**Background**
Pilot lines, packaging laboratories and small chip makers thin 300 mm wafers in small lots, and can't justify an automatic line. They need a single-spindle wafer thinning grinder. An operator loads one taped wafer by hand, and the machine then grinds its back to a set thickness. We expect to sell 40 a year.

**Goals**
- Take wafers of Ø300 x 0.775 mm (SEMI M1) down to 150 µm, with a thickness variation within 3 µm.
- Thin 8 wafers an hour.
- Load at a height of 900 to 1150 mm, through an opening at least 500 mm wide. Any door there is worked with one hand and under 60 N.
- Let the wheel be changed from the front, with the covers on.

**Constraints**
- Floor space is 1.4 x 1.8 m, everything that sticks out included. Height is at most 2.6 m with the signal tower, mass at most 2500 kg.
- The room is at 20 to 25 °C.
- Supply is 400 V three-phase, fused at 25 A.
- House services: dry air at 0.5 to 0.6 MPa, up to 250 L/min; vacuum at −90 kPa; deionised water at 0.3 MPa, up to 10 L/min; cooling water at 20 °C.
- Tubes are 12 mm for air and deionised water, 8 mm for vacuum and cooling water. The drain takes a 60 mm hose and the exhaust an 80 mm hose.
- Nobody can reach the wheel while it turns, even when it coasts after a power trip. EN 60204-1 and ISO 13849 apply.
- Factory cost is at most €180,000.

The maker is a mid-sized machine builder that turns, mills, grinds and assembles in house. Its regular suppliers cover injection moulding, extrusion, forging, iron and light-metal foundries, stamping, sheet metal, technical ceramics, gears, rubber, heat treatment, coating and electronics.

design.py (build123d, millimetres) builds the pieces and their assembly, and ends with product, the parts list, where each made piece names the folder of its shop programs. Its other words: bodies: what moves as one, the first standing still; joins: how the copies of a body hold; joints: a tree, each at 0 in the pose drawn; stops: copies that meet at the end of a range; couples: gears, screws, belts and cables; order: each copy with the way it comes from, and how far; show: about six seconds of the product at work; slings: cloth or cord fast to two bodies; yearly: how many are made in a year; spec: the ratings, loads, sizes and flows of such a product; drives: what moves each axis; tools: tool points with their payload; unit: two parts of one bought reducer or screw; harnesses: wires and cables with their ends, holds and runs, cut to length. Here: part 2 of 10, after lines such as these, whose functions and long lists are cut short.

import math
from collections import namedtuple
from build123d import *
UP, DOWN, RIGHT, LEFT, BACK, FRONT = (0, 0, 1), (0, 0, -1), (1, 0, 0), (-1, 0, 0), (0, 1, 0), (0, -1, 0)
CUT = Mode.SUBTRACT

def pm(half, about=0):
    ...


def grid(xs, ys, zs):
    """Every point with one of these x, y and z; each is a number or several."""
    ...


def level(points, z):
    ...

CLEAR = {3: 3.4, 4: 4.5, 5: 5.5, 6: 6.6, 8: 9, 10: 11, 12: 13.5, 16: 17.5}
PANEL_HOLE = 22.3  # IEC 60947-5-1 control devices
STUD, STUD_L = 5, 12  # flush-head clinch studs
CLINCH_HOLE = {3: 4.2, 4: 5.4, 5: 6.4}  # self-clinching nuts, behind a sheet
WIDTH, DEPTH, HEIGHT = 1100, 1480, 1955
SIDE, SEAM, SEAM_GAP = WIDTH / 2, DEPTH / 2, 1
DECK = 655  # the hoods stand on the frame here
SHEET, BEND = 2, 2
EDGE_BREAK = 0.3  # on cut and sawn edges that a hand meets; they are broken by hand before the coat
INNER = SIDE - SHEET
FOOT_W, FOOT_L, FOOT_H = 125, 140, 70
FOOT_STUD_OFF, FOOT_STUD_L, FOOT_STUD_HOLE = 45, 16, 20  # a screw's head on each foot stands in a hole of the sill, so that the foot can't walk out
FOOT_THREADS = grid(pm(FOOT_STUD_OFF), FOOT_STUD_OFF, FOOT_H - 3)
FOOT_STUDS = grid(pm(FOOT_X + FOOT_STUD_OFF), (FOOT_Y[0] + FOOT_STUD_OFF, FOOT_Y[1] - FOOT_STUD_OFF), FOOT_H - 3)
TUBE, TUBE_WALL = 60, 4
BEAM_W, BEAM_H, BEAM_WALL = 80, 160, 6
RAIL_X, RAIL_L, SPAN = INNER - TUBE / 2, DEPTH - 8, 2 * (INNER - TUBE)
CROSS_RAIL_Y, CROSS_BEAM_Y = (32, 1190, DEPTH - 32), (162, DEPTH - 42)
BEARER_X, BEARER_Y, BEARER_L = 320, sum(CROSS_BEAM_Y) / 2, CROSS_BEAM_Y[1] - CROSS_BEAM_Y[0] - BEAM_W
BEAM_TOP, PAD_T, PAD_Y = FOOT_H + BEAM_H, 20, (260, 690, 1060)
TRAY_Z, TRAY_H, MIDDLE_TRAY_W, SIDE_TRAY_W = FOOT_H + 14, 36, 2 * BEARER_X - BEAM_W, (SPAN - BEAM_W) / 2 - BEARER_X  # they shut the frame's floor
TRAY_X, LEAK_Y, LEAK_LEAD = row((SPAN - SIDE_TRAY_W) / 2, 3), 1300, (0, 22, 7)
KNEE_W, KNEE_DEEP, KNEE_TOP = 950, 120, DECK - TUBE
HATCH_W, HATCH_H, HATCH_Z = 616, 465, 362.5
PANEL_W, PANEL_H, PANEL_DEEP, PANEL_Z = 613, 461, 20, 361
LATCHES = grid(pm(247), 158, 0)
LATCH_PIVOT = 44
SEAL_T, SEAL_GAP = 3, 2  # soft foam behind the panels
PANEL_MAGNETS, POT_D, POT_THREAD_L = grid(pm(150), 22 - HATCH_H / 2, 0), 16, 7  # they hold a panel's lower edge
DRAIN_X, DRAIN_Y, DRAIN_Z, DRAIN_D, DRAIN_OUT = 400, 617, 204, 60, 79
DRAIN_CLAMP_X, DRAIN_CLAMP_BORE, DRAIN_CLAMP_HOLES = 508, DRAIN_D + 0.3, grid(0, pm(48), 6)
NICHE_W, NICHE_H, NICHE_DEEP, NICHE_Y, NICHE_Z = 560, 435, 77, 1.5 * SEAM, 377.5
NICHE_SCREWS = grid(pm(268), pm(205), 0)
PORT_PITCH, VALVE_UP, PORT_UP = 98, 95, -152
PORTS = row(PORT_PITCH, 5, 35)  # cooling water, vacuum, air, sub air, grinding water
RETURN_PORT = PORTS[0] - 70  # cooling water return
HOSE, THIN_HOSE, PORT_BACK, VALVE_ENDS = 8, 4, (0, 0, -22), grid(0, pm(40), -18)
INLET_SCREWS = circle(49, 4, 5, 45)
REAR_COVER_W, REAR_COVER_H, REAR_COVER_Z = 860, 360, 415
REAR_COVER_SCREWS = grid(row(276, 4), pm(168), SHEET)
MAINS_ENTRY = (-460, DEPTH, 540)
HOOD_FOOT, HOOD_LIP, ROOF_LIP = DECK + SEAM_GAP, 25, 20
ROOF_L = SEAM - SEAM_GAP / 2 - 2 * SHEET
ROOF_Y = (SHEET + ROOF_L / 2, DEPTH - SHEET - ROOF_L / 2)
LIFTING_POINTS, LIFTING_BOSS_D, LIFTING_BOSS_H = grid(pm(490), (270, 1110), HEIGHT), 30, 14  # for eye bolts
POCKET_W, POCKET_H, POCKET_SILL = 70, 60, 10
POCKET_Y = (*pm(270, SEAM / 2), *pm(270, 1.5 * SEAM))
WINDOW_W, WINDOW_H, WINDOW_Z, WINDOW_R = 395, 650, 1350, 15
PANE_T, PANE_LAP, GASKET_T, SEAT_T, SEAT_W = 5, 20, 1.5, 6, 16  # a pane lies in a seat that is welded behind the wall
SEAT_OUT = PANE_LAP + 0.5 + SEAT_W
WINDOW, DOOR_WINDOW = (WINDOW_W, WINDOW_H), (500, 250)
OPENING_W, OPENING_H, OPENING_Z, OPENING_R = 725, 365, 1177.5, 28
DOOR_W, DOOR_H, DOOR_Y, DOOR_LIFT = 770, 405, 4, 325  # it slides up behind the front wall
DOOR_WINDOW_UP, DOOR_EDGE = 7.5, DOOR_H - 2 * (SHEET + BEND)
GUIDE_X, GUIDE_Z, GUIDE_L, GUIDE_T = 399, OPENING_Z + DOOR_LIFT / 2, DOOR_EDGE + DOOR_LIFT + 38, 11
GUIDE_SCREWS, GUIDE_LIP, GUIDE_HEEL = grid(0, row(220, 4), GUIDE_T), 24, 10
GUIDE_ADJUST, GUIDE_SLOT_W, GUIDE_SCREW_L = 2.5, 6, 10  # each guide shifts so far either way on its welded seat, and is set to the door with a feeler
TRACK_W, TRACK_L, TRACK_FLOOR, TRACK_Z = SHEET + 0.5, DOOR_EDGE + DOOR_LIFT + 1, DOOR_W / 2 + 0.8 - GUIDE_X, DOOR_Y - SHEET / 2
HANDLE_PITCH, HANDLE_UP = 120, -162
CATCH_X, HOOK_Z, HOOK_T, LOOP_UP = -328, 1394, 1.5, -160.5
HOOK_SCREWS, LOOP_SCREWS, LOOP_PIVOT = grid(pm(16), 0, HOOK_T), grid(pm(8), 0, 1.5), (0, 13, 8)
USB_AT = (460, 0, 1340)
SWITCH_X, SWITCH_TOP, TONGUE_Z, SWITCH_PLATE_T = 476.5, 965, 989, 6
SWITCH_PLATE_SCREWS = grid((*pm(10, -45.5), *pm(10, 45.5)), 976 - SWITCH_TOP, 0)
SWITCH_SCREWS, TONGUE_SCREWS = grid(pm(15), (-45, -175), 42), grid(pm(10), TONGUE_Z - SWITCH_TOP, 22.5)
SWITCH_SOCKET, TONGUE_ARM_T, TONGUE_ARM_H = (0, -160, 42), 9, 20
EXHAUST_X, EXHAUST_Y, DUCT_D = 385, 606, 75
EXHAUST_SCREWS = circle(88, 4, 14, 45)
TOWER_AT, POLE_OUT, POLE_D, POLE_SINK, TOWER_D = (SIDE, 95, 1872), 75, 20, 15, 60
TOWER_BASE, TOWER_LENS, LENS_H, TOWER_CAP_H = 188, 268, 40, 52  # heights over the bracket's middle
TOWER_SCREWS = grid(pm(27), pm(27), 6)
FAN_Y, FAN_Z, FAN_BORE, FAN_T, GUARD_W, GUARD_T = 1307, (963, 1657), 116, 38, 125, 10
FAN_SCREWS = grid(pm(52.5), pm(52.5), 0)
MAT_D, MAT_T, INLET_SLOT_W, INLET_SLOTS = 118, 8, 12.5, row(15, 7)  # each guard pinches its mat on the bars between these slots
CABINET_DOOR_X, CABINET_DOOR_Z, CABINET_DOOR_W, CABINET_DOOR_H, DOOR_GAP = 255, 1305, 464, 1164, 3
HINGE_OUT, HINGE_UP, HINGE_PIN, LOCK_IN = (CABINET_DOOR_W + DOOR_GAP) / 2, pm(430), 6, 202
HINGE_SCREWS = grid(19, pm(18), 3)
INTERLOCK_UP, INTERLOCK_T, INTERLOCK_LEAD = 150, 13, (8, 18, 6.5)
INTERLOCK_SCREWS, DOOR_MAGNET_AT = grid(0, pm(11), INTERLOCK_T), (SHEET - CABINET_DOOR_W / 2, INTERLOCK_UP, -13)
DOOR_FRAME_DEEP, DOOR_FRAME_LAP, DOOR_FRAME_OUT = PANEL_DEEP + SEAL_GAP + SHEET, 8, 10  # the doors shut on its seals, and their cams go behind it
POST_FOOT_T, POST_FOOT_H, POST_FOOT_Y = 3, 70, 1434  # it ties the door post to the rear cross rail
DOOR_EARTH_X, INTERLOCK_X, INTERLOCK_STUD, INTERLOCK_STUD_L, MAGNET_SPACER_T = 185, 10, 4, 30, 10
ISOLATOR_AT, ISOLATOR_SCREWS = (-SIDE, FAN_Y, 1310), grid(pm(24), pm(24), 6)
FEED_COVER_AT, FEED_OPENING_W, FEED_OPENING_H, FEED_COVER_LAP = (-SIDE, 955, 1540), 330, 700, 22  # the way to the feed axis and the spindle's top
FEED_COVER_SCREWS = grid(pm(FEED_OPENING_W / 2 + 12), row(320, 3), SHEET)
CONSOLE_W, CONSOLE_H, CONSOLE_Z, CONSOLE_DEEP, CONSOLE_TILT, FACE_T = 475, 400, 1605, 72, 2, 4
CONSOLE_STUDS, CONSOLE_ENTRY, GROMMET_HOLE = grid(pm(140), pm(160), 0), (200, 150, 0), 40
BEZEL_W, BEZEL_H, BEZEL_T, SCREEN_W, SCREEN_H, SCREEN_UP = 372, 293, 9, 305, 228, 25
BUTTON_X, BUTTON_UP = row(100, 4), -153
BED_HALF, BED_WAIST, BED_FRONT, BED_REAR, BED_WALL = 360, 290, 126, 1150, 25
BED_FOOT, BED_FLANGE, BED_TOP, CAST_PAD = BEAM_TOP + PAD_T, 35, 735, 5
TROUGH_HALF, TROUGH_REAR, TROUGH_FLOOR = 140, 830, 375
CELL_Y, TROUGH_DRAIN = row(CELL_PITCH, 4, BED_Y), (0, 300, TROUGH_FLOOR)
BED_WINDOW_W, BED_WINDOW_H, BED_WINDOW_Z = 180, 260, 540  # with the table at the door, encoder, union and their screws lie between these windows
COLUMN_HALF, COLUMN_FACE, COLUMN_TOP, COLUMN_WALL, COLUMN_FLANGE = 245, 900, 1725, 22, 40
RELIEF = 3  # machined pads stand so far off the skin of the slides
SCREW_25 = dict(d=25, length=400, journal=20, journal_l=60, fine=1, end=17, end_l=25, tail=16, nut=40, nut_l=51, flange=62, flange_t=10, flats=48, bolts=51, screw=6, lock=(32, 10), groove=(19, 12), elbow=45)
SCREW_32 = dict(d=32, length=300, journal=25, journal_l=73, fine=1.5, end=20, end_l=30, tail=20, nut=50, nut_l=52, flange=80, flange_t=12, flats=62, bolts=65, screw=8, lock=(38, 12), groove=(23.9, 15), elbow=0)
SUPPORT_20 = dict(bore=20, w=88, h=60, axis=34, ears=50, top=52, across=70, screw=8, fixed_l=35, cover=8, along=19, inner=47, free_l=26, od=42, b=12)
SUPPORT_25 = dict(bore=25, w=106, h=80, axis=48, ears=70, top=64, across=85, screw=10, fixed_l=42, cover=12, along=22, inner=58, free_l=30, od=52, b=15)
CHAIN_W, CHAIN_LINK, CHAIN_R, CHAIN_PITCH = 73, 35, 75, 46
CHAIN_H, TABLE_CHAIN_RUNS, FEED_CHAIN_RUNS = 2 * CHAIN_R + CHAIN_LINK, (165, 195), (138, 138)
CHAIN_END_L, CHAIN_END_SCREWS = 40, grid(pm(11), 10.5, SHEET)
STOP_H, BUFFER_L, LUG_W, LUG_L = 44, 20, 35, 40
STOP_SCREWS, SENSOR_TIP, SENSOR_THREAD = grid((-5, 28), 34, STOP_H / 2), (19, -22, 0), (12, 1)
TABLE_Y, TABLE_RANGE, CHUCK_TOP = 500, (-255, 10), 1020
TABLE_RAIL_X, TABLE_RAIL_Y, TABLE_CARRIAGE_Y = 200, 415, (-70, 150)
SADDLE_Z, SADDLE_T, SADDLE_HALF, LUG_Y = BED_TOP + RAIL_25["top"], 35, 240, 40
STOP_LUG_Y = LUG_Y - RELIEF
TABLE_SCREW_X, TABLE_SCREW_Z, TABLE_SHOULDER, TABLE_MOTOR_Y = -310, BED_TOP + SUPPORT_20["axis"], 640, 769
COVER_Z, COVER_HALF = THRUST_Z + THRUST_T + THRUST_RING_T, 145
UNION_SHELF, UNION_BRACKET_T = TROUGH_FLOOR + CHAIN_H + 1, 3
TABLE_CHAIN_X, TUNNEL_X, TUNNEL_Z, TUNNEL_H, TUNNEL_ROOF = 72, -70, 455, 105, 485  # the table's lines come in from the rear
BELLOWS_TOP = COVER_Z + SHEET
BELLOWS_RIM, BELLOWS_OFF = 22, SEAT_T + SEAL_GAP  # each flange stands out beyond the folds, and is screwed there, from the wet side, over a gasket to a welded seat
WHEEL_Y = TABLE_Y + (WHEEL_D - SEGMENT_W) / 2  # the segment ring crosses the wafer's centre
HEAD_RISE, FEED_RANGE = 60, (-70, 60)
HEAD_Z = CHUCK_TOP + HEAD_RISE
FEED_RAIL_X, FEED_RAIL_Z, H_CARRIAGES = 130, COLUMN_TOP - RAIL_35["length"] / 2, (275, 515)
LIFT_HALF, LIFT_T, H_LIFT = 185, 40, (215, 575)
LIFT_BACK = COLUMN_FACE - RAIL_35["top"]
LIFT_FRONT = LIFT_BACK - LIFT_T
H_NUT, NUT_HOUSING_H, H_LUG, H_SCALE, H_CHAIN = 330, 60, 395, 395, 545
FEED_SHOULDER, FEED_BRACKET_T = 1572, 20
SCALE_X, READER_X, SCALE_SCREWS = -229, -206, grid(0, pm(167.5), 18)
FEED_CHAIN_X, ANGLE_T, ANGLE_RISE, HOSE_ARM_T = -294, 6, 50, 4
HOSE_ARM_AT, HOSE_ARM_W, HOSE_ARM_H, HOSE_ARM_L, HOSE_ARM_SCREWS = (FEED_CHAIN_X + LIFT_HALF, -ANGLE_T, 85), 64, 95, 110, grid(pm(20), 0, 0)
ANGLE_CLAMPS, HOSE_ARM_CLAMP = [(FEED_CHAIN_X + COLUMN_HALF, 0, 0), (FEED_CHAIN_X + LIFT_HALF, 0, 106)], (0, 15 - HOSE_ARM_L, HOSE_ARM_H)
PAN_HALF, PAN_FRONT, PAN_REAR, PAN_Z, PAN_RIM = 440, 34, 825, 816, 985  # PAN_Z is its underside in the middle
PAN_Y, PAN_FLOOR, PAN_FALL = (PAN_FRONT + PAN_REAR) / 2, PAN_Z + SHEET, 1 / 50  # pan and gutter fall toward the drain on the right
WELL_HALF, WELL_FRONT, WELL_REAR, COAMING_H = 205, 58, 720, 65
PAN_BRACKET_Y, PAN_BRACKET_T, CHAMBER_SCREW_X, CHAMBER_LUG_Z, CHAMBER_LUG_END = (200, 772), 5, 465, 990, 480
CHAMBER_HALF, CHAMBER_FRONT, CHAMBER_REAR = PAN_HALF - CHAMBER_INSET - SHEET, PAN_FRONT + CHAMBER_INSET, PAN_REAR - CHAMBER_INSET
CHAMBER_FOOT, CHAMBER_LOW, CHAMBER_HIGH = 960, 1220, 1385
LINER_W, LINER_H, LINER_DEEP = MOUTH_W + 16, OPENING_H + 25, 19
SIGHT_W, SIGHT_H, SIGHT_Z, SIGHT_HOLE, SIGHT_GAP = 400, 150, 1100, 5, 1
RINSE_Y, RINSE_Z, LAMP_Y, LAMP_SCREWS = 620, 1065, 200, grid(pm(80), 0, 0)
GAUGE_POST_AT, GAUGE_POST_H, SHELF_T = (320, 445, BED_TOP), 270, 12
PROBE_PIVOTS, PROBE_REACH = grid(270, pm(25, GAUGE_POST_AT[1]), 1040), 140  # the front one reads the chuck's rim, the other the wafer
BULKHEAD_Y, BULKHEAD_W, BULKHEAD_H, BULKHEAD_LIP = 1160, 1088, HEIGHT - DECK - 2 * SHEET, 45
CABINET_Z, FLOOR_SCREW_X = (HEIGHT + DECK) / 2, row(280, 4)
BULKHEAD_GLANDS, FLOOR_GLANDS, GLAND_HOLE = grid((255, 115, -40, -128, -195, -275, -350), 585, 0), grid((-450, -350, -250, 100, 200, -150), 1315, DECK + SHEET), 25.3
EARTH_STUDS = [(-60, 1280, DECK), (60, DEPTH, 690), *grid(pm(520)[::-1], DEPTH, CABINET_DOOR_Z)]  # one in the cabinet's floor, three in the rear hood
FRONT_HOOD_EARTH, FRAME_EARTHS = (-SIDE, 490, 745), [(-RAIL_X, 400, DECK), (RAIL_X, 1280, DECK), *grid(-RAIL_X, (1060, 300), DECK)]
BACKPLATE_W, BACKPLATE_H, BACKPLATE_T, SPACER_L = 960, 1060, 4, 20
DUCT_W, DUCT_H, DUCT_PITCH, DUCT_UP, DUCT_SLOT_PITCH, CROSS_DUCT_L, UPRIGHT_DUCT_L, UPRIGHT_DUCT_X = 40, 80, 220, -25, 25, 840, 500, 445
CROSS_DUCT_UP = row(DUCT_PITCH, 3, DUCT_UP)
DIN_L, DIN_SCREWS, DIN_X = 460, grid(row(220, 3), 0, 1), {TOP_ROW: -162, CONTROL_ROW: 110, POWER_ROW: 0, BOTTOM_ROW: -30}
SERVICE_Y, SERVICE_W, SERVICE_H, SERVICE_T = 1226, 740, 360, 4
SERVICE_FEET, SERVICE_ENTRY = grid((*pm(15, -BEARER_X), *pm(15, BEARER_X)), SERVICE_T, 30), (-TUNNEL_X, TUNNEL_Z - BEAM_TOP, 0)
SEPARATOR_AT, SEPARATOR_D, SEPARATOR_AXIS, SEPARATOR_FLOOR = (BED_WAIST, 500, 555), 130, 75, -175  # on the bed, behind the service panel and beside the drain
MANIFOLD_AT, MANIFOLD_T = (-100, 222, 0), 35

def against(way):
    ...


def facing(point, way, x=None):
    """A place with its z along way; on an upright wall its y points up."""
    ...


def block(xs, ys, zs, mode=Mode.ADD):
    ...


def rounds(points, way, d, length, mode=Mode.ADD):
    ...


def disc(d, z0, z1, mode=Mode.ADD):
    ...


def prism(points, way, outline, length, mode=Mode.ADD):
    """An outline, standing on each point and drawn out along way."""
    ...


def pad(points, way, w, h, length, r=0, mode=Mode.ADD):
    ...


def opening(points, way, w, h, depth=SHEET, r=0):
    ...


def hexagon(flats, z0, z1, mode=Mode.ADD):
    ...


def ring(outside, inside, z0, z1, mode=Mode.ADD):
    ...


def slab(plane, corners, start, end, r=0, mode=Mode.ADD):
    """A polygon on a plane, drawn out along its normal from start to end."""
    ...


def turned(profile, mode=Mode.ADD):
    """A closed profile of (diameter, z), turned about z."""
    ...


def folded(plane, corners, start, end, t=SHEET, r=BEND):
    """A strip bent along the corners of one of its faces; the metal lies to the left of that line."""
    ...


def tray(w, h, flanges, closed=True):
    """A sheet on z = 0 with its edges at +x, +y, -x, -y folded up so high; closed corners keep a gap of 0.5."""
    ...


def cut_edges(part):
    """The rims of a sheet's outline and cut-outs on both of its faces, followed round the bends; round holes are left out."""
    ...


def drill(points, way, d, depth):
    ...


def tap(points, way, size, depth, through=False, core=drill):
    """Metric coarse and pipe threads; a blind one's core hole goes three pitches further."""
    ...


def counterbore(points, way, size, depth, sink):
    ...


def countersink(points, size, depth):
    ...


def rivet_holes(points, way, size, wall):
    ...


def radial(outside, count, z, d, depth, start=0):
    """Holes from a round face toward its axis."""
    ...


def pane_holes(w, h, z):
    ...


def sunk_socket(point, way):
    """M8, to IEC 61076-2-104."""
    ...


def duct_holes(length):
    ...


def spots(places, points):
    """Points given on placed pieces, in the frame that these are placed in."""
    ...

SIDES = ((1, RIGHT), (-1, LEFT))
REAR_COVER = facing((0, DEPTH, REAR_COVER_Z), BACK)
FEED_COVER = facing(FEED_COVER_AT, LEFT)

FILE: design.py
DRAIN_CLAMP = Pos(DRAIN_CLAMP_X, DRAIN_Y, FOOT_H + TUBE)
WINDOWS = [facing((s * INNER, SEAM / 2, WINDOW_Z), against(way)) for s, way in SIDES]
DOOR = facing((0, DOOR_Y, OPENING_Z), FRONT)
DOOR_BACK = DOOR * Pos(0, DOOR_WINDOW_UP, -SHEET) * Rot(0, 180, 0)
LOOP = DOOR * Pos(CATCH_X, LOOP_UP)
HOOK = facing((CATCH_X, 0, HOOK_Z), FRONT)
GUIDES = [facing((s * GUIDE_X, SHEET, GUIDE_Z), BACK, way) for s, way in SIDES]
SWITCH_PLATE = facing((SWITCH_X, SHEET, SWITCH_TOP), BACK)
SWITCH = SWITCH_PLATE * Pos(0, 0, SWITCH_PLATE_T)
CONSOLE = facing((0, 0, CONSOLE_Z), FRONT)
FACE_ON_BOX = Pos(0, 0, CONSOLE_DEEP) * Rot(CONSOLE_TILT, 0, 0)
FACE = CONSOLE * FACE_ON_BOX
COMPUTER = FACE * Pos(0, SCREEN_UP)
*BUTTON_AT, GUARD_AT = [FACE * Pos(x, BUTTON_UP) for x in BUTTON_X]
TOWER, EXHAUST, ISOLATOR = facing(TOWER_AT, RIGHT), Pos(EXHAUST_X, EXHAUST_Y, HEIGHT), facing(ISOLATOR_AT, LEFT)
POLE = TOWER * facing((0, 0, POLE_OUT), BACK)
VENTS = [facing((s * SIDE, FAN_Y, z), way) for s, way in SIDES for z in FAN_Z]  # fans on the right, inlets on the left
CABINET_DOORS = [facing((s * CABINET_DOOR_X, DEPTH, CABINET_DOOR_Z), BACK, way) for s, way in SIDES]
HINGES = [door * Pos(HINGE_OUT, up) for door in CABINET_DOORS for up in HINGE_UP]
LOCKS = [door * Pos(-LOCK_IN, 0) for door in CABINET_DOORS]
DOOR_MAGNET, DOOR_POST = facing(DOOR_MAGNET_AT, RIGHT, DOWN), Pos(0, DEPTH - SHEET - PANEL_DEEP / 2, CABINET_DOOR_Z)
DOOR_FRAME = facing((0, DEPTH - DOOR_FRAME_DEEP, CABINET_DOOR_Z), BACK)
POST_FOOT = Pos(0, POST_FOOT_Y, DECK + SHEET)
INTERLOCKS = [door * facing((INTERLOCK_X - CABINET_DOOR_X, INTERLOCK_UP, -DOOR_FRAME_DEEP), DOWN) for door in CABINET_DOORS]

TABLE, HEAD = Pos(0, TABLE_Y, 0), Pos(0, WHEEL_Y, HEAD_Z)
TABLE_RAILS = [facing((x, TABLE_RAIL_Y, BED_TOP), UP, BACK) for x in pm(TABLE_RAIL_X)]
TABLE_CARRIAGES = [TABLE * facing((x, y, BED_TOP), UP, inward) for x in pm(TABLE_RAIL_X) for y, inward in zip(TABLE_CARRIAGE_Y, (BACK, FRONT))]
BED_COVERS = [facing((s * BED_WAIST, CELL_Y[0], BED_WINDOW_Z), way) for s, way in SIDES]
TABLE_SCREW = facing((TABLE_SCREW_X, TABLE_SHOULDER, TABLE_SCREW_Z), FRONT)
TABLE_TAIL = TABLE_SCREW * Pos(0, 0, SCREW_25["length"] + SUPPORT_20["b"] / 2)
TABLE_NUT = facing((TABLE_SCREW_X, TABLE_Y + LUG_Y + LUG_L / 2, TABLE_SCREW_Z), FRONT)
TABLE_MOTOR = facing((TABLE_SCREW_X, TABLE_MOTOR_Y, TABLE_SCREW_Z), FRONT)
FEED_RAILS = [facing((x, COLUMN_FACE, FEED_RAIL_Z), FRONT, UP) for x in pm(FEED_RAIL_X)]
FEED_CARRIAGES = [facing((x, COLUMN_FACE, HEAD_Z + h), FRONT, inward) for x in pm(FEED_RAIL_X) for h, inward in zip(H_CARRIAGES, (UP, DOWN))]
FEED_SCREW = facing((0, COLUMN_FACE, FEED_SHOULDER), DOWN)
FEED_TAIL = FEED_SCREW * Pos(0, 0, SCREW_32["length"] + SUPPORT_25["b"] / 2)
FEED_NUT, FEED_BRACKET, LIFT = Pos(0, COLUMN_FACE, HEAD_Z + H_NUT), Pos(0, COLUMN_FACE, COLUMN_TOP), Pos(0, LIFT_FRONT, HEAD_Z)
FEED_MOTOR = FEED_BRACKET * facing((0, 0, FEED_BRACKET_T), DOWN, FRONT)
STOP_REACH = LUG_L / 2 + BUFFER_L
TABLE_STOPS = [facing((SADDLE_HALF + LUG_W / 2, TABLE_Y + STOP_LUG_Y + end + s * STOP_REACH, BED_TOP + STOP_H / 2), (0, 0, s)) for s, end in zip((-1, 1), TABLE_RANGE)]
FEED_STOPS = [facing((LIFT_HALF + LUG_W / 2, COLUMN_FACE - STOP_H / 2, HEAD_Z + H_LUG + end + s * STOP_REACH), (0, -s, 0), RIGHT) for s, end in zip((-1, 1), FEED_RANGE)]
TABLE_STOP_HOLES = level(spots(TABLE_STOPS, STOP_SCREWS), BED_TOP)
GUARD_LEADS = [(BED_HALF + SHEET, y, z) for _, y, z in spots(TABLE_STOPS, [SENSOR_TIP])]
FEED_STOP_HOLES = [(x, COLUMN_FACE, z) for x, _, z in spots(FEED_STOPS, STOP_SCREWS)]
SCALE, READER = (facing((x, COLUMN_FACE, HEAD_Z + H_SCALE), FRONT) for x in (SCALE_X, READER_X))
CHAIN_ANGLES = [Pos(-LIFT_HALF, LIFT_BACK, HEAD_Z + H_CHAIN), Pos(-COLUMN_HALF, LIFT_BACK + 1 + CHAIN_H, HEAD_Z + H_CHAIN + ANGLE_RISE) * Rot(180, 0, 0)]
FEED_CHAIN = facing((FEED_CHAIN_X, LIFT_BACK + 1 + CHAIN_H, HEAD_Z + H_CHAIN + 20), FRONT, DOWN)
TABLE_CHAIN = facing((TABLE_CHAIN_X, 560, TROUGH_FLOOR), UP, BACK)
CHAIN_SCREWS = grid(20, pm(15), 4)
TABLE_CHAIN_ENDS, FEED_CHAIN_ENDS = ([chain * facing((lower - upper + CHAIN_END_L / 2, s * (CHAIN_W / 2 + 0.3), CHAIN_H + 1), DOWN, against(way)) for s, way in SIDES]
                                     for chain, (lower, upper) in ((TABLE_CHAIN, TABLE_CHAIN_RUNS), (FEED_CHAIN, FEED_CHAIN_RUNS)))
HOSE_ARM = CHAIN_ANGLES[0] * Pos(HOSE_ARM_AT)
CLAMPS = {"feed chain, fixed": CHAIN_ANGLES[1] * facing(ANGLE_CLAMPS[0], BACK, UP), "feed chain, moving": CHAIN_ANGLES[0] * facing(ANGLE_CLAMPS[1], BACK, UP),
          "feed hose arm": HOSE_ARM * facing(HOSE_ARM_CLAMP, UP, FRONT),
          "table chain, fixed": facing((TABLE_CHAIN_X, 540, TROUGH_FLOOR), UP, FRONT), "table chain, moving": facing((TABLE_CHAIN_X, TABLE_Y, UNION_SHELF), DOWN, BACK)}
DISTRIBUTORS = [TABLE * facing((0, 115, SADDLE_Z + RELIEF), DOWN), FEED_NUT * Pos(0, -36, NUT_HOUSING_H)]
GREASE_BLOCKS = [facing((-BED_WAIST, 1110, 430), LEFT), facing((-LIFT_HALF, LIFT_FRONT + 12, HEAD_Z + 450), LEFT)]  # behind the left rear panel, and behind the feed cover
GAUGE_POST = Pos(GAUGE_POST_AT)
SHELF = GAUGE_POST * Pos(0, 0, GAUGE_POST_H)
GAUGES = [Pos(p) for p in PROBE_PIVOTS]
PAN_SLOPE = Plane((0, 0, 0), x_dir=(1, 0, -PAN_FALL), z_dir=(PAN_FALL, 0, 1))
SIGHTS = [facing((s * (CHAMBER_HALF + SHEET), SEAM / 2, SIGHT_Z), way) for s, way in SIDES]
RINSE = facing((-CHAMBER_HALF - SHEET, RINSE_Y, RINSE_Z), LEFT, BACK)
WIPER, LAMP = Pos(0, WHEEL_Y, CHAMBER_LOW), Pos(0, LAMP_Y, CHAMBER_HIGH - SHEET)
BELLOWS_SEATS = [facing((0, y, BELLOWS_TOP), way) for y, way in zip((PAN_FRONT + SHEET, *pm(COVER_HALF - SEAT_T, TABLE_Y), WELL_REAR), (BACK, FRONT, BACK, FRONT))]
BELLOWS_FLANGES = [seat * Pos(0, 0, BELLOWS_OFF) for seat in BELLOWS_SEATS]
BELLOWS_ENDS = [flange.position.Y for flange in BELLOWS_FLANGES]
BULKHEAD = facing((0, BULKHEAD_Y, CABINET_Z), BACK)
BACKPLATE = BULKHEAD * Pos(0, 0, SHEET + SPACER_L + BACKPLATE_T)
CROSS_DUCTS, UPRIGHT_DUCTS = [Pos(0, up) for up in CROSS_DUCT_UP], [Pos(s * UPRIGHT_DUCT_X, DUCT_UP) * Rot(0, 0, 90 * s) for s, _ in SIDES]
DIN_RAILS = [Pos(x, up) for up, x in DIN_X.items()]
DUCT_SCREWS = spots(CROSS_DUCTS, duct_holes(CROSS_DUCT_L)) + spots(UPRIGHT_DUCTS, duct_holes(UPRIGHT_DUCT_L)) + spots(DIN_RAILS, DIN_SCREWS)
SERVICES = facing((0, SERVICE_Y, BEAM_TOP), BACK)
MANIFOLD = SERVICES * Pos(MANIFOLD_AT)
SEPARATOR = facing(SEPARATOR_AT, RIGHT)


# ================================================================ Frame
def box_tube(plane, w, h, wall, length):
    with BuildSketch(plane) as section:
        RectangleRounded(w, h, 2 * wall)
        RectangleRounded(w - 2 * wall, h - 2 * wall, wall, mode=CUT)
    extrude(section.sketch, amount=length / 2, both=True)


def make_sill():
    with BuildPart() as sill:
        box_tube(Plane.XZ, TUBE, TUBE, TUBE_WALL, RAIL_L)
        chamfer(sill.faces().filter_by(Axis.Y).edges(), EDGE_BREAK)
        with Locations((DRAIN_CLAMP_X - RAIL_X, DRAIN_Y - SEAM)):
            rivet_holes(level(DRAIN_CLAMP_HOLES, TUBE / 2), DOWN, 6, TUBE_WALL)
        drill([(x - RAIL_X, y - SEAM, -TUBE / 2) for x, y, _ in FOOT_STUDS[2:]], UP, FOOT_STUD_HOLE, TUBE_WALL)
    return sill.part


def make_top_rail():
    with BuildPart() as rail:
        box_tube(Plane.XZ, TUBE, TUBE, TUBE_WALL, RAIL_L)
        rivet_holes([(0, y - SEAM, TUBE / 2) for y in POCKET_Y + PAN_BRACKET_Y], DOWN, 8, TUBE_WALL)
    return rail.part


def make_post():
    with BuildPart() as post:
        box_tube(Plane.XY, TUBE, TUBE, TUBE_WALL, HATCH_H)
    return post.part


def make_front_rail():
    with BuildPart() as rail:
        box_tube(Plane.YZ, TUBE, TUBE, TUBE_WALL, SPAN)
    return rail.part


def make_cross_rail():
    with BuildPart() as rail:
        add(make_front_rail())
        rivet_holes(grid(FLOOR_SCREW_X, 0, TUBE / 2) + [(0, POST_FOOT_Y - CROSS_RAIL_Y[2], TUBE / 2)], DOWN, 6, TUBE_WALL)
    return rail.part


def make_cross_beam():
    with BuildPart() as beam:
        box_tube(Plane.YZ, BEAM_W, BEAM_H, BEAM_WALL, SPAN)
    return beam.part


def make_bearer():
    with BuildPart() as bearer:
        box_tube(Plane.XZ, BEAM_W, BEAM_H, BEAM_WALL, BEARER_L)
        chamfer(bearer.faces().filter_by(Axis.Y).edges(), EDGE_BREAK)
        tap(grid(pm(15), SERVICE_Y + SERVICE_FEET[0][2] - BEARER_Y, BEAM_H / 2), DOWN, 6, BEAM_WALL, through=True)
        drill([(0, y - BEARER_Y, BEAM_H / 2) for y in PAD_Y], DOWN, 18, BEAM_WALL)  # room for the bed bolts' tips
    return bearer.part


def make_bed_pad():
    with BuildPart() as seat:
        block(pm(25), pm(50), (0, PAD_T))
        tap([(0, 0, PAD_T)], DOWN, 16, PAD_T, through=True)
    return seat.part


def make_drip_tray(w):
    """A channel; the cross beams, to which it is welded tight, are its ends."""
    with BuildPart() as drip:
        folded(Plane.XZ, [(-w / 2, TRAY_H), (-w / 2, 0), (w / 2, 0), (w / 2, TRAY_H)], *pm(BEARER_L / 2))
    return drip.part


def make_middle_tray():
    return make_drip_tray(MIDDLE_TRAY_W)


def make_side_tray():
    return make_drip_tray(SIDE_TRAY_W)


def make_leak_sensor():
    with BuildPart() as sensor:
        pad([(0, 0, 0)], UP, 36, 2 * LEAK_LEAD[1], 12, 8)
        block(pm(18), pm(6, -6), (0, 1), CUT)  # water creeps in under its prism
        rounds([(0, 8, 12)], UP, 5, 1)  # lamp
    return sensor.part


def make_levelling_foot():
    """Wedge mount: sole, wedge and top plate, held together by a clip at each side; the bolt draws the wedge."""
    half, end, nose = FOOT_W / 2, FOOT_L / 2, 20 - FOOT_L / 2
    with BuildPart() as foot:
        slab(Plane.YZ, [(-end, 3), (end, 3), (end, FOOT_H - 3), (-end, FOOT_H - 3), (-end, 42), (nose, 34), (nose, 17), (-end, 12)], -half, half)
        pad([(0, 0, 0)], UP, FOOT_W - 4, FOOT_L - 4, 3, 3)  # grip pads
        pad([(0, 0, FOOT_H)], DOWN, FOOT_W - 4, FOOT_L - 4, 3, 3)
        for x0, x1 in ((-half, 2 - half), (half - 2, half)):
            for y0, z0, y1, z1, w in ((nose, 33, end, 48, 0.8), (nose, 17, end, 7, 0.8), (-35, 38, 38, 47.5, 2), (-35, 12, 38, 5.5, 2)):
                slab(Plane.YZ, [(y0, z0), (y1, z1), (y1, z1 + w), (y0, z0 + w)], x0, x1, mode=CUT)  # sliding faces, clip grooves
        for s, way in SIDES:
            pad([(s * (half - 2), 2, 27)], way, 16, 36, 3.5, 2)
            pad([(s * half, 2, 27)], way, 28, 12, 1.5, 2)
            rounds([(s * half, 2, 27)], way, 7, 2.5)  # the clip's rivet
        rounds([(0, nose, 28)], FRONT, 16, 8)
        with Locations(facing((0, nose - 8, 28), FRONT)):
            disc(24, 0, 18)
            hexagon(12, 8, 18, CUT)
        opening(grid(pm(34), nose, 26), BACK, 14, 12, 20)
        with Locations(facing((0, end, 28), FRONT)):
            ring(24, 17, 0, 8, CUT)  # round the bolt's far end
        opening([(0, end, 7.4)], FRONT, FOOT_W / 2, 1.6, 2)  # seam between wedge and sole
        drill(FOOT_THREADS, UP, FOOT_STUD_HOLE, 3)
        drill(FOOT_THREADS, DOWN, 12, FOOT_STUD_L + 2)
    return foot.part


# ================================================================ Skirts, panels and the utility niche
def wall_line(s, lip=0):
    """Three sides of the front (s = 1) or rear (s = -1) half, from its end face to the seam."""
    seam = s * (SEAM - SEAM_GAP / 2)
    line = [(-s * SIDE, seam), (-s * SIDE, 0), (s * SIDE, 0), (s * SIDE, seam)]
    return [(-s * (SIDE - lip), seam), *line, (s * (SIDE - lip), seam)] if lip else line


def make_front_skirt(deburred=True):
    with BuildPart() as skirt:
        folded(Plane.XY, wall_line(1), 0, DECK - FOOT_H)
        block(pm(KNEE_W / 2), (0, SHEET), (0, KNEE_TOP - FOOT_H), CUT)
        opening([(-SIDE, SEAM / 2, HATCH_Z - FOOT_H)], RIGHT, HATCH_W, HATCH_H, WIDTH)
        if deburred:
            chamfer(cut_edges(skirt.part), EDGE_BREAK)
    return skirt.part

def make_rear_skirt(deburred=True):
    with BuildPart() as skirt:
        folded(Plane.XY, wall_line(-1), 0, DECK - FOOT_H)
        with Locations((0, -DEPTH, -FOOT_H)):
            opening([(SIDE, NICHE_Y, NICHE_Z)], LEFT, NICHE_W, NICHE_H)
            opening([(-SIDE, 1.5 * SEAM, HATCH_Z)], RIGHT, HATCH_W, HATCH_H)
            opening([(0, DEPTH, REAR_COVER_Z)], FRONT, REAR_COVER_W - 50, REAR_COVER_H - 50, r=10)
            drill(spots([REAR_COVER], level(REAR_COVER_SCREWS, 0)), FRONT, CLINCH_HOLE[4], SHEET)
            drill([MAINS_ENTRY], FRONT, GLAND_HOLE, SHEET)
        if deburred:
            chamfer(cut_edges(skirt.part), EDGE_BREAK)
    return skirt.part


def make_knee_liner(deburred=True):
    half, top = KNEE_W / 2, KNEE_TOP - FOOT_H
    with BuildPart() as liner:
        folded(Plane.XY, [(-half, SHEET), (-half, KNEE_DEEP), (half, KNEE_DEEP), (half, SHEET)], 0, top - BEND)
        folded(Plane.YZ, [(SHEET + TUBE, top), (KNEE_DEEP, top), (KNEE_DEEP, top - 10)], BEND - half, half - BEND)
        if deburred:
            chamfer(cut_edges(liner.part).filter_by(lambda edge: edge.length > KNEE_DEEP), EDGE_BREAK)  # its upper corners are welded
    return liner.part


def make_panel_stop():
    with BuildPart() as stop:
        pad([(0, 0, 0)], UP, HATCH_W, HATCH_H, SHEET)
        opening([(0, 0, 0)], UP, HATCH_W - 30, HATCH_H - 30, r=5)
        pad(PANEL_MAGNETS, UP, 40, 24, SHEET, 5)
        drill(PANEL_MAGNETS, UP, CLEAR[4], SHEET)
    return stop.part


def make_panel_seal():
    with BuildPart() as seal:
        pad([(0, 0, 0)], UP, HATCH_W, HATCH_H, SEAL_T)
        opening([(0, 0, 0)], UP, HATCH_W - 20, HATCH_H - 20, SEAL_T)
    return seal.part


def make_panel_magnet():
    with BuildPart() as pot:
        disc(POT_D, 0, PANEL_DEEP)
        disc(4, 0, POT_THREAD_L, CUT)
    return pot.part


def make_side_panel():
    with BuildPart() as panel:
        tray(PANEL_W, PANEL_H, [PANEL_DEEP] * 4)
        opening([(x, y + 6, 0) for x, y, _ in LATCHES], UP, 35.4, 92.4)
    return panel.part


def make_service_panel():
    with BuildPart() as panel:
        add(make_side_panel())
        drill([(SEAM / 2 - DRAIN_Y, DRAIN_Z - PANEL_Z, 0)], UP, DRAIN_D + 7, SHEET)
    return panel.part


def latch_outline(top):
    with BuildSketch() as outline:
        with Locations((0, -30)):
            Circle(25)
            Rectangle(50, top + 30, align=(Align.CENTER, Align.MIN))
        fillet(outline.vertices().group_by(Axis.Y)[-1], 2)
    return outline.sketch


def make_latch_housing():
    with BuildPart() as housing:
        prism([(0, 0, 0)], UP, latch_outline(55), 1.4)
        pad([(0, 41, 0)], UP, 50, 28, 4.5, 2)
        block(pm(17.5), (-40, 52), (-16, 0))
        block(pm(10.1), (10, 49.5), (-16, 4.5), CUT)
        drill([(-15.1, LATCH_PIVOT, 0)], RIGHT, 4.1, 30.2)
        drill([(0, -15, -16)], UP, 4, 10)
    return housing.part


def make_latch_lever():
    behind = -PANEL_DEEP - SEAL_GAP - SHEET
    with BuildPart() as lever:
        prism([(0, 0, 1.5)], UP, latch_outline(26), 3)
        block(pm(10), (25, LATCH_PIVOT), (1.5, 4.5))
        rounds([(-10, LATCH_PIVOT, 0)], RIGHT, 9, 20)
        rounds([(-15, LATCH_PIVOT, 0)], RIGHT, 4, 30)
        block(pm(8), pm(3, LATCH_PIVOT), (behind - 5, 0))  # the pawl reaches behind the panel's stop
        block(pm(8), (LATCH_PIVOT, LATCH_PIVOT + 25), (behind - 5, behind))
        with Locations((0, 4)):
            ring(26, 24, 3.5, 4.5, CUT)  # trigger
    return lever.part


def make_latch_bracket():
    with BuildPart() as bracket:
        block(pm(22), pm(12, -15), (-18.5, -SHEET))
        block(pm(18), pm(12, -15), (-16.5, -SHEET), CUT)
        drill([(0, -15, -18.5)], UP, CLEAR[4], 2)
    return bracket.part


def make_niche_liner(deburred=True):
    with BuildPart() as liner:
        deep = NICHE_DEEP + SHEET
        tray(NICHE_W + 2 * SHEET, NICHE_H + 2 * SHEET, (deep, deep - TUBE, deep, deep))  # the top rail is the rest of its ceiling
        block(pm(NICHE_W), (NICHE_H / 2, NICHE_H), (deep - TUBE, deep), CUT)
        block(pm(TUBE / 2 + 0.5, CROSS_RAIL_Y[1] - NICHE_Y), (NICHE_H / 2 - BEND, NICHE_H), (0, deep), CUT)
        opening([(0, 0, 0)], UP, NICHE_W - 30, NICHE_H - 50, r=10)
        drill(NICHE_SCREWS, UP, CLINCH_HOLE[4], SHEET)
        if deburred:
            chamfer(cut_edges(liner.part).filter_by(lambda edge: edge.length > NICHE_DEEP), EDGE_BREAK)  # its corners are welded
    return liner.part


def make_utility_plate():
    with BuildPart() as plate:
        pad([(0, 0, -SHEET)], UP, NICHE_W - 2 * BEND, NICHE_H - 2 * BEND, SHEET, 2)
        drill(NICHE_SCREWS, DOWN, CLEAR[4], SHEET)
        drill(grid(PORTS, VALVE_UP, 0), DOWN, 20.5, SHEET)
        for x, d in zip((RETURN_PORT, *PORTS), (16.5, 16.5, 14.5, 22.5, 22.5, 24.5)):
            drill([(x, PORT_UP, 0)], DOWN, d, SHEET)
        with Locations((PORTS[4], PORT_UP)):
            drill(level(INLET_SCREWS, 0), DOWN, CLINCH_HOLE[3], SHEET)
    return plate.part


def make_panel_nut(thread, flats, high):
    with BuildPart() as nut:
        hexagon(flats, 0, high)
        disc(thread, 0, high, CUT)
    return nut.part


def make_valve_body():
    with BuildPart() as body:
        block(pm(15), pm(20), (-32, -SHEET))
        rounds(VALVE_ENDS[:1], BACK, 22, 80)
        disc(20, -SHEET, 9)
        disc(10.1, -18, 9, CUT)
        with Locations((0, 0, -18)):
            Sphere(9.05, mode=CUT)
        drill(VALVE_ENDS[:1], BACK, HOSE, 80)
    return body.part


def make_valve_stem():
    with BuildPart() as stem:
        disc(10, -18, 9.2)
        with Locations((0, 0, -18)):
            Sphere(9)
        pad([(0, 0, 9.2)], UP, 7, 7, 11)
        drill([(0, -10, -18)], BACK, 8, 20)
    return stem.part


def make_valve_handle():
    with BuildPart() as handle:
        disc(20, 9.2, 22)
        slab(Plane.XY, [(-6, -44), (6, -44), (10, 0), (6.5, 26), (-6.5, 26), (-10, 0)], 17, 28, 4)
        fillet(handle.edges().group_by(Axis.Z)[-1], 3)
        opening([(0, 0, 9.2)], UP, 6.92, 6.92, 11)
    return handle.part


def make_bulkhead_port(thread, flats, out, tube):
    with BuildPart() as port:
        hexagon(flats, -SHEET - 7, -SHEET)
        disc(thread, -SHEET, out - 3)
        disc(tube + 5, PORT_BACK[2], out)  # release collars
        disc(HOSE - 2, PORT_BACK[2], out, CUT)
        disc(tube, out - 12, out, CUT)
        drill([PORT_BACK], UP, HOSE, 12)
    return port.part


def make_water_inlet():
    with BuildPart() as inlet:
        turned([(HOSE, PORT_BACK[2]), (24, PORT_BACK[2]), (24, 0), (60, 0), (60, 5), (36, 5), (36, 44), (34, 45), (10, 45), (10, 0), (HOSE, 0)])
        ring(19, 13, 35, 45, CUT)
        drill(INLET_SCREWS, DOWN, CLEAR[3], 5)
    return inlet.part


def make_rear_cover(deburred=True):
    with BuildPart() as cover:
        with BuildSketch():
            RectangleRounded(REAR_COVER_W, REAR_COVER_H, 8)
            with GridLocations(120, 20, 6, 6):
                SlotOverall(90, 6, mode=CUT)
        extrude(amount=SHEET)
        drill(REAR_COVER_SCREWS, DOWN, CLEAR[4], SHEET)
        if deburred:
            chamfer(cut_edges(cover.part), EDGE_BREAK)
    return cover.part


# ================================================================ Hoods
def pocket_openings(ys):
    opening(grid(-SIDE, ys, DECK + POCKET_SILL + POCKET_H / 2), RIGHT, POCKET_W, POCKET_H, WIDTH)


def make_front_hood(deburred=True):
    with BuildPart() as hood:
        folded(Plane.XY, wall_line(1, HOOD_LIP), 0, HEIGHT - HOOD_FOOT)
        with Locations((0, 0, -HOOD_FOOT)):
            opening([(0, 0, OPENING_Z)], BACK, OPENING_W, OPENING_H, r=OPENING_R)
            opening([(-SIDE, SEAM / 2, WINDOW_Z)], RIGHT, WINDOW_W, WINDOW_H, WIDTH, WINDOW_R)
            pocket_openings(POCKET_Y[:2])
            drill([USB_AT], BACK, PANEL_HOLE, SHEET)
            drill(spots([CONSOLE], [CONSOLE_ENTRY]), BACK, GROMMET_HOLE, SHEET)
            drill(spots([SWITCH_PLATE], SWITCH_PLATE_SCREWS), FRONT, CLEAR[3], SHEET)
            tap(spots([HOOK], level(HOOK_SCREWS, 0)), BACK, 3, SHEET, through=True)  # the door passes too close behind for nuts
            drill(spots([TOWER], level(TOWER_SCREWS, 0)), LEFT, CLINCH_HOLE[4], SHEET)
            drill([FRONT_HOOD_EARTH], RIGHT, STUD, SHEET)
            drill([TOWER_AT], LEFT, 14, SHEET)
            drill(spots([CONSOLE], CONSOLE_STUDS), BACK, STUD, SHEET)
        if deburred:
            chamfer(cut_edges(hood.part), EDGE_BREAK)
    return hood.part


def make_rear_hood(deburred=True):
    with BuildPart() as hood:
        folded(Plane.XY, wall_line(-1, HOOD_LIP), 0, HEIGHT - HOOD_FOOT)
        with Locations((0, -DEPTH, -HOOD_FOOT)):
            pocket_openings(POCKET_Y[2:])
            drill(grid(SIDE, FAN_Y, FAN_Z), LEFT, FAN_BORE, SHEET)
            for y in INLET_SLOTS:
                opening(grid(-SIDE, FAN_Y + y, FAN_Z), RIGHT, INLET_SLOT_W, round(2 * math.sqrt((FAN_BORE / 2) ** 2 - (abs(y) + INLET_SLOT_W / 2) ** 2)), r=6)
            drill(spots(VENTS[:2], FAN_SCREWS), LEFT, CLEAR[4], SHEET)
            drill(spots(VENTS[2:], FAN_SCREWS), RIGHT, CLINCH_HOLE[4], SHEET)
            opening(grid(pm(CABINET_DOOR_X), DEPTH, CABINET_DOOR_Z), FRONT, CABINET_DOOR_W + 2 * DOOR_GAP, CABINET_DOOR_H + 2 * DOOR_GAP)
            drill(spots(HINGES, level(HINGE_SCREWS, 0)), FRONT, CLINCH_HOLE[4], SHEET)
            drill([ISOLATOR_AT], RIGHT, 12, SHEET)
            drill(EARTH_STUDS[1:], FRONT, STUD, SHEET)
            drill(spots([ISOLATOR], level(ISOLATOR_SCREWS, 0)), RIGHT, CLEAR[4], SHEET)
            opening([FEED_COVER_AT], RIGHT, FEED_OPENING_W, FEED_OPENING_H, r=WINDOW_R)
            drill(spots([FEED_COVER], level(FEED_COVER_SCREWS, 0)), RIGHT, CLINCH_HOLE[4], SHEET)
        if deburred:
            chamfer(cut_edges(hood.part), EDGE_BREAK)
    return hood.part


def make_feed_cover(deburred=True):
    with BuildPart() as cover:
        pad([(0, 0, 0)], UP, FEED_OPENING_W + 2 * FEED_COVER_LAP, FEED_OPENING_H + 2 * FEED_COVER_LAP, SHEET, 8)
        drill(FEED_COVER_SCREWS, DOWN, CLEAR[4], SHEET)
        if deburred:
            chamfer(cut_edges(cover.part), EDGE_BREAK)
    return cover.part


def roof_tray(k):
    with Locations(Rot(180, 0, 0)):
        tray(2 * INNER, ROOF_L, [ROOF_LIP] * 4, closed=False)
    drill([(x, y - ROOF_Y[k], 0) for x, y, _ in LIFTING_POINTS[k::2]], DOWN, CLEAR[10], SHEET)


def make_front_roof():
    with BuildPart() as roof:
        roof_tray(0)
        with Locations((EXHAUST_X, EXHAUST_Y - ROOF_Y[0])):
            disc(DUCT_D + 1, -SHEET, 0, CUT)
            drill(level(EXHAUST_SCREWS, 0), DOWN, CLINCH_HOLE[4], SHEET)
    return roof.part


def make_rear_roof():
    with BuildPart() as roof:
        roof_tray(1)
        drill(grid(FLOOR_SCREW_X, CROSS_RAIL_Y[1] - ROOF_Y[1], 0), DOWN, CLEAR[4], SHEET)  # to the bulkhead
    return roof.part


def make_lifting_boss():
    with BuildPart() as boss:
        disc(LIFTING_BOSS_D, 0, LIFTING_BOSS_H)
        tap([(0, 0, 0)], UP, 10, LIFTING_BOSS_H, through=True)
    return boss.part


def make_pocket():
    half, high = POCKET_W / 2, POCKET_H + SHEET
    with BuildPart() as pocket:
        tray(POCKET_W + 2 * SHEET, high, (TUBE - 10, TUBE, TUBE - 10, 0))
        with PolarLocations(0, 2):  # tabs, spot-welded to the wall
            folded(Plane.XZ, [(half + 24, TUBE), (half, TUBE), (half, TUBE - 11)], *pm(high / 2))
    return pocket.part


def make_pocket_floor():
    with BuildPart() as floor:
        block(pm(TUBE / 2), pm(POCKET_W / 2 + SHEET), (0, POCKET_SILL))
        countersink([(0, 0, POCKET_SILL)], 8, POCKET_SILL)
    return floor.part


def make_pane(w, h):
    with BuildPart() as pane:
        pad([(0, 0, 0)], UP, w + 2 * PANE_LAP, h + 2 * PANE_LAP, PANE_T, 8)
    return pane.part


def make_gasket(w, h):
    with BuildPart() as gasket:
        pad([(0, 0, 0)], UP, w + 2 * PANE_LAP, h + 2 * PANE_LAP, GASKET_T, 8)
        opening([(0, 0, 0)], UP, w + 10, h + 10, GASKET_T, WINDOW_R + 5)
    return gasket.part


def make_seat(w, h):
    with BuildPart() as seat:
        pad([(0, 0, 0)], UP, w + 2 * SEAT_OUT, h + 2 * SEAT_OUT, SEAT_T, 8)
        opening([(0, 0, 0)], UP, w + 2 * (SEAT_OUT - SEAT_W), h + 2 * (SEAT_OUT - SEAT_W), SEAT_T, 9)
        tap(pane_holes(w, h, 0), UP, 4, SEAT_T, through=True)
    return seat.part


def pane_frame_cuts(w, h):
    opening([(0, 0, 0)], UP, w + 10, h + 10, r=WINDOW_R + 5)
    drill(pane_holes(w, h, 0), UP, CLEAR[4], SHEET)


def make_side_pane():
    return make_pane(*WINDOW)


def make_window_gasket():
    return make_gasket(*WINDOW)


def make_window_seat():
    return make_seat(*WINDOW)


def make_window_frame():
    with BuildPart() as frame:
        pad([(0, 0, 0)], UP, WINDOW_W + 2 * SEAT_OUT, WINDOW_H + 2 * SEAT_OUT, SHEET, 8)
        pane_frame_cuts(*WINDOW)
    return frame.part


def make_door_pane():
    return make_pane(*DOOR_WINDOW)


def make_door_pane_gasket():
    return make_gasket(*DOOR_WINDOW)


def make_door_pane_seat():
    return make_seat(*DOOR_WINDOW)


def make_door_pane_frame():
    """It also lines the door: its flanges lap round the chamber's collar and lead the spray down to the gutter"""
    with BuildPart() as frame:
        with Locations((0, -DOOR_WINDOW_UP)):
            tray(LINER_W, LINER_H, (LINER_DEEP, LINER_DEEP, LINER_DEEP, 0))
        pane_frame_cuts(*DOOR_WINDOW)
    return frame.part


def make_loading_door(deburred=True):
    half = DOOR_H / 2
    with BuildPart() as door:
        folded(Plane.YZ, [(half, -15), (half, 0), (-half, 0), (-half, -15)], 15 - DOOR_W / 2, DOOR_W / 2 - 15)
        block(pm(DOOR_W / 2), pm(DOOR_EDGE / 2), (-SHEET, 0))  # its plain edges run in the guides
        opening([(0, DOOR_WINDOW_UP, 0)], DOWN, *DOOR_WINDOW, r=WINDOW_R)
        drill(grid(pm(HANDLE_PITCH / 2), HANDLE_UP, 0), DOWN, CLEAR[5], SHEET)
        with Locations((CATCH_X, LOOP_UP)):
            drill(level(LOOP_SCREWS, 0), DOWN, CLINCH_HOLE[3], SHEET)
        if deburred:
            chamfer(cut_edges(door.part).filter_by(lambda edge: edge.length > 20), EDGE_BREAK)  # all but the ends of its folds, which the hood covers
    return door.part


def make_guide_seat():
    with BuildPart() as seat:
        block(pm(SEAT_W / 2), pm(GUIDE_L / 2), (0, SEAT_T))
        tap(level(GUIDE_SCREWS, 0), UP, 5, SEAT_T, through=True)
    return seat.part


def make_door_guide():
    """The round ends of its groove stop the door."""
    with BuildPart() as guide:
        block((-GUIDE_LIP, GUIDE_HEEL), pm(GUIDE_L / 2), (0, GUIDE_T))
        block(pm(SEAT_W / 2 + GUIDE_ADJUST), pm(GUIDE_L / 2), (0, SEAT_T), CUT)
        with BuildSketch(Plane.YZ.offset(TRACK_FLOOR)), Locations((0, TRACK_Z)):
            SlotOverall(TRACK_L, TRACK_W)
        extrude(amount=-GUIDE_LIP - TRACK_FLOOR, mode=CUT)
        with BuildSketch(), Locations(*level(GUIDE_SCREWS, 0)):
            SlotCenterToCenter(2 * GUIDE_ADJUST, GUIDE_SLOT_W)
        extrude(amount=GUIDE_T, mode=CUT)
    return guide.part


def make_door_handle():
    half = HANDLE_PITCH / 2
    with BuildPart() as handle:
        with BuildLine():
            FilletPolyline((-half, 0, 0), (-half, 0, 40), (half, 0, 40), (half, 0, 0), radius=12)
        with BuildSketch():
            with Locations((-half, 0)):
                SlotOverall(20, 10, rotation=90)
        sweep()
        drill(grid(pm(half), 0, 0), UP, 5, 12)
    return handle.part


def make_door_hook():
    with BuildPart() as hook:
        pad([(0, 0, 0)], UP, 48, 18, HOOK_T, 3)
        folded(Plane.YZ, [(-16, 8), (-24, 8), (-24, 0), (0, 0)], -8, 8, HOOK_T, HOOK_T)
        drill(HOOK_SCREWS, DOWN, CLEAR[3], HOOK_T)
    return hook.part


def make_loop_plate():
    _, y, z = LOOP_PIVOT
    with BuildPart() as plate:
        block(pm(14), (-10, y), (0, 1.5))
        block(pm(14), (y - 1.5, y), (0, z))
        rounds([(-14, y, z)], RIGHT, 7, 28)
        drill([(-14, y, z)], RIGHT, 4.1, 28)
        drill(LOOP_SCREWS, DOWN, CLEAR[3], 1.5)
    return plate.part


def make_door_loop():
    with BuildPart() as loop:
        with BuildLine():
            FilletPolyline((-20, 0), (20, 0), (20, 27), (-20, 27), radius=5, close=True)
        with BuildSketch(Plane.YZ):
            Circle(2)
        sweep()
    return loop.part


def make_tongue_bracket():
    """Its arm reaches over the door's guide to the tongue, and bears a hard pull on the locked door."""
    rise, heel, toe, tip = SWITCH_PLATE_T + 19.5 - DOOR_Y, -145, -108, 20
    under = rise - TONGUE_ARM_T
    with BuildPart() as bracket:
        with BuildSketch() as outline:
            Polygon((heel, 0), (toe, 0), (toe, under), (tip, under), (tip, rise), (heel, rise), align=None)
            fillet(outline.vertices().sort_by_distance((toe, under))[0], 6)
        extrude(amount=TONGUE_ARM_H / 2, both=True)
        tap([(x, rise, 0) for x, _, _ in TONGUE_SCREWS], FRONT, 4, TONGUE_ARM_T, through=True)
    return bracket.part


def make_switch_plate():
    with BuildPart() as plate:
        slab(Plane.XY, [(-64, 20), (-64, 0), (-25, -20), (-25, -190), (25, -190), (25, -20), (64, 0), (64, 20)], 0, SWITCH_PLATE_T, 4)
        tap(SWITCH_PLATE_SCREWS, UP, 3, SWITCH_PLATE_T, through=True)
        tap(level(SWITCH_SCREWS, 0), UP, 5, SWITCH_PLATE_T, through=True)
    return plate.part


def make_door_switch():
    with BuildPart() as switch:
        pad([(0, -95, 0)], UP, 40, 190, 42, 3)
        block(pm(8.3), (-28, 0), pm(1.8, 21), CUT)
        drill(SWITCH_SCREWS, DOWN, 5.3, 42)
        drill(SWITCH_SCREWS, DOWN, 9, 7)
        sunk_socket(SWITCH_SOCKET, UP)
    return switch.part


def make_switch_tongue():
    with BuildPart() as tongue:
        block(pm(8), (-25, 20), pm(1.5, 21))
        pad([(0, TONGUE_Z - SWITCH_TOP, 19.5)], UP, 32, 16, 3, 2)
        drill(TONGUE_SCREWS, DOWN, CLEAR[4], 3)
    return tongue.part


def make_usb_socket():
    with BuildPart() as socket:
        turned([(0, -18), (22, -18), (22, 0), (27, 0), (27, 1.5), (25, 2.5), (0, 2.5)])
        opening([(0, 0, 2.5)], DOWN, 14, 7, 11)
    return socket.part


def make_usb_shell():
    with BuildPart() as shell:
        pad([(0, 0, 2.5)], DOWN, 14, 7, 11)
        opening([(0, 0, 2.5)], DOWN, 12.5, 5.1, 9)  # USB type A
        block(pm(5.5), (0.3, 2.1), (-7, 2))
    return shell.part


def make_exhaust_stub():
    with BuildPart() as stub:
        turned([(DUCT_D + 0.2, 0), (100, 0), (100, 14), (75, 14), (75, 27), (80, 27), (80, 50.5), (78, 50.5), (78, 51.5), (80, 51.5), (80, 59), (77, 61), (68, 61), (68, 10), (DUCT_D + 0.2, 10)])
        counterbore(EXHAUST_SCREWS, DOWN, 4, 14, 5)
        radial(100, 1, 7, 6, 6, 245)
    return stub.part


def make_tower_bracket():
    """Rigid: a tower that folds would stick out beyond the floor space."""
    with BuildPart() as bracket:
        rounds([(0, -20, POLE_OUT)], BACK, 32, 40)
        fillet(bracket.edges().filter_by(GeomType.CIRCLE), 3)
        pad([(0, 0, 0)], UP, 24, 36, POLE_OUT, 3)
        pad([(0, 0, 0)], UP, 70, 70, 9, 8)
        drill([(0, 20, POLE_OUT)], FRONT, POLE_D, 20 + POLE_SINK)
        counterbore(level(TOWER_SCREWS, 9), DOWN, 4, 9, 3)
        disc(7, 0, POLE_OUT, CUT)  # for the lead
    return bracket.part


def make_tower_pole():
    with BuildPart() as pole:
        with Locations(facing((0, 0, POLE_OUT), BACK)):
            disc(POLE_D, -POLE_SINK, TOWER_BASE)
            turned([(0, TOWER_BASE), (TOWER_D - 4, TOWER_BASE), (TOWER_D, TOWER_BASE + 2), (TOWER_D, TOWER_LENS), (0, TOWER_LENS)])
    return pole.part


def make_tower_lens():
    with BuildPart() as lens:
        ring(TOWER_D, TOWER_D - 6, 0, LENS_H)
    return lens.part


def make_tower_cap():
    with BuildPart() as cap:
        disc(TOWER_D, 0, TOWER_CAP_H)
        fillet(cap.edges().group_by(Axis.Z)[-1], 2)
    return cap.part
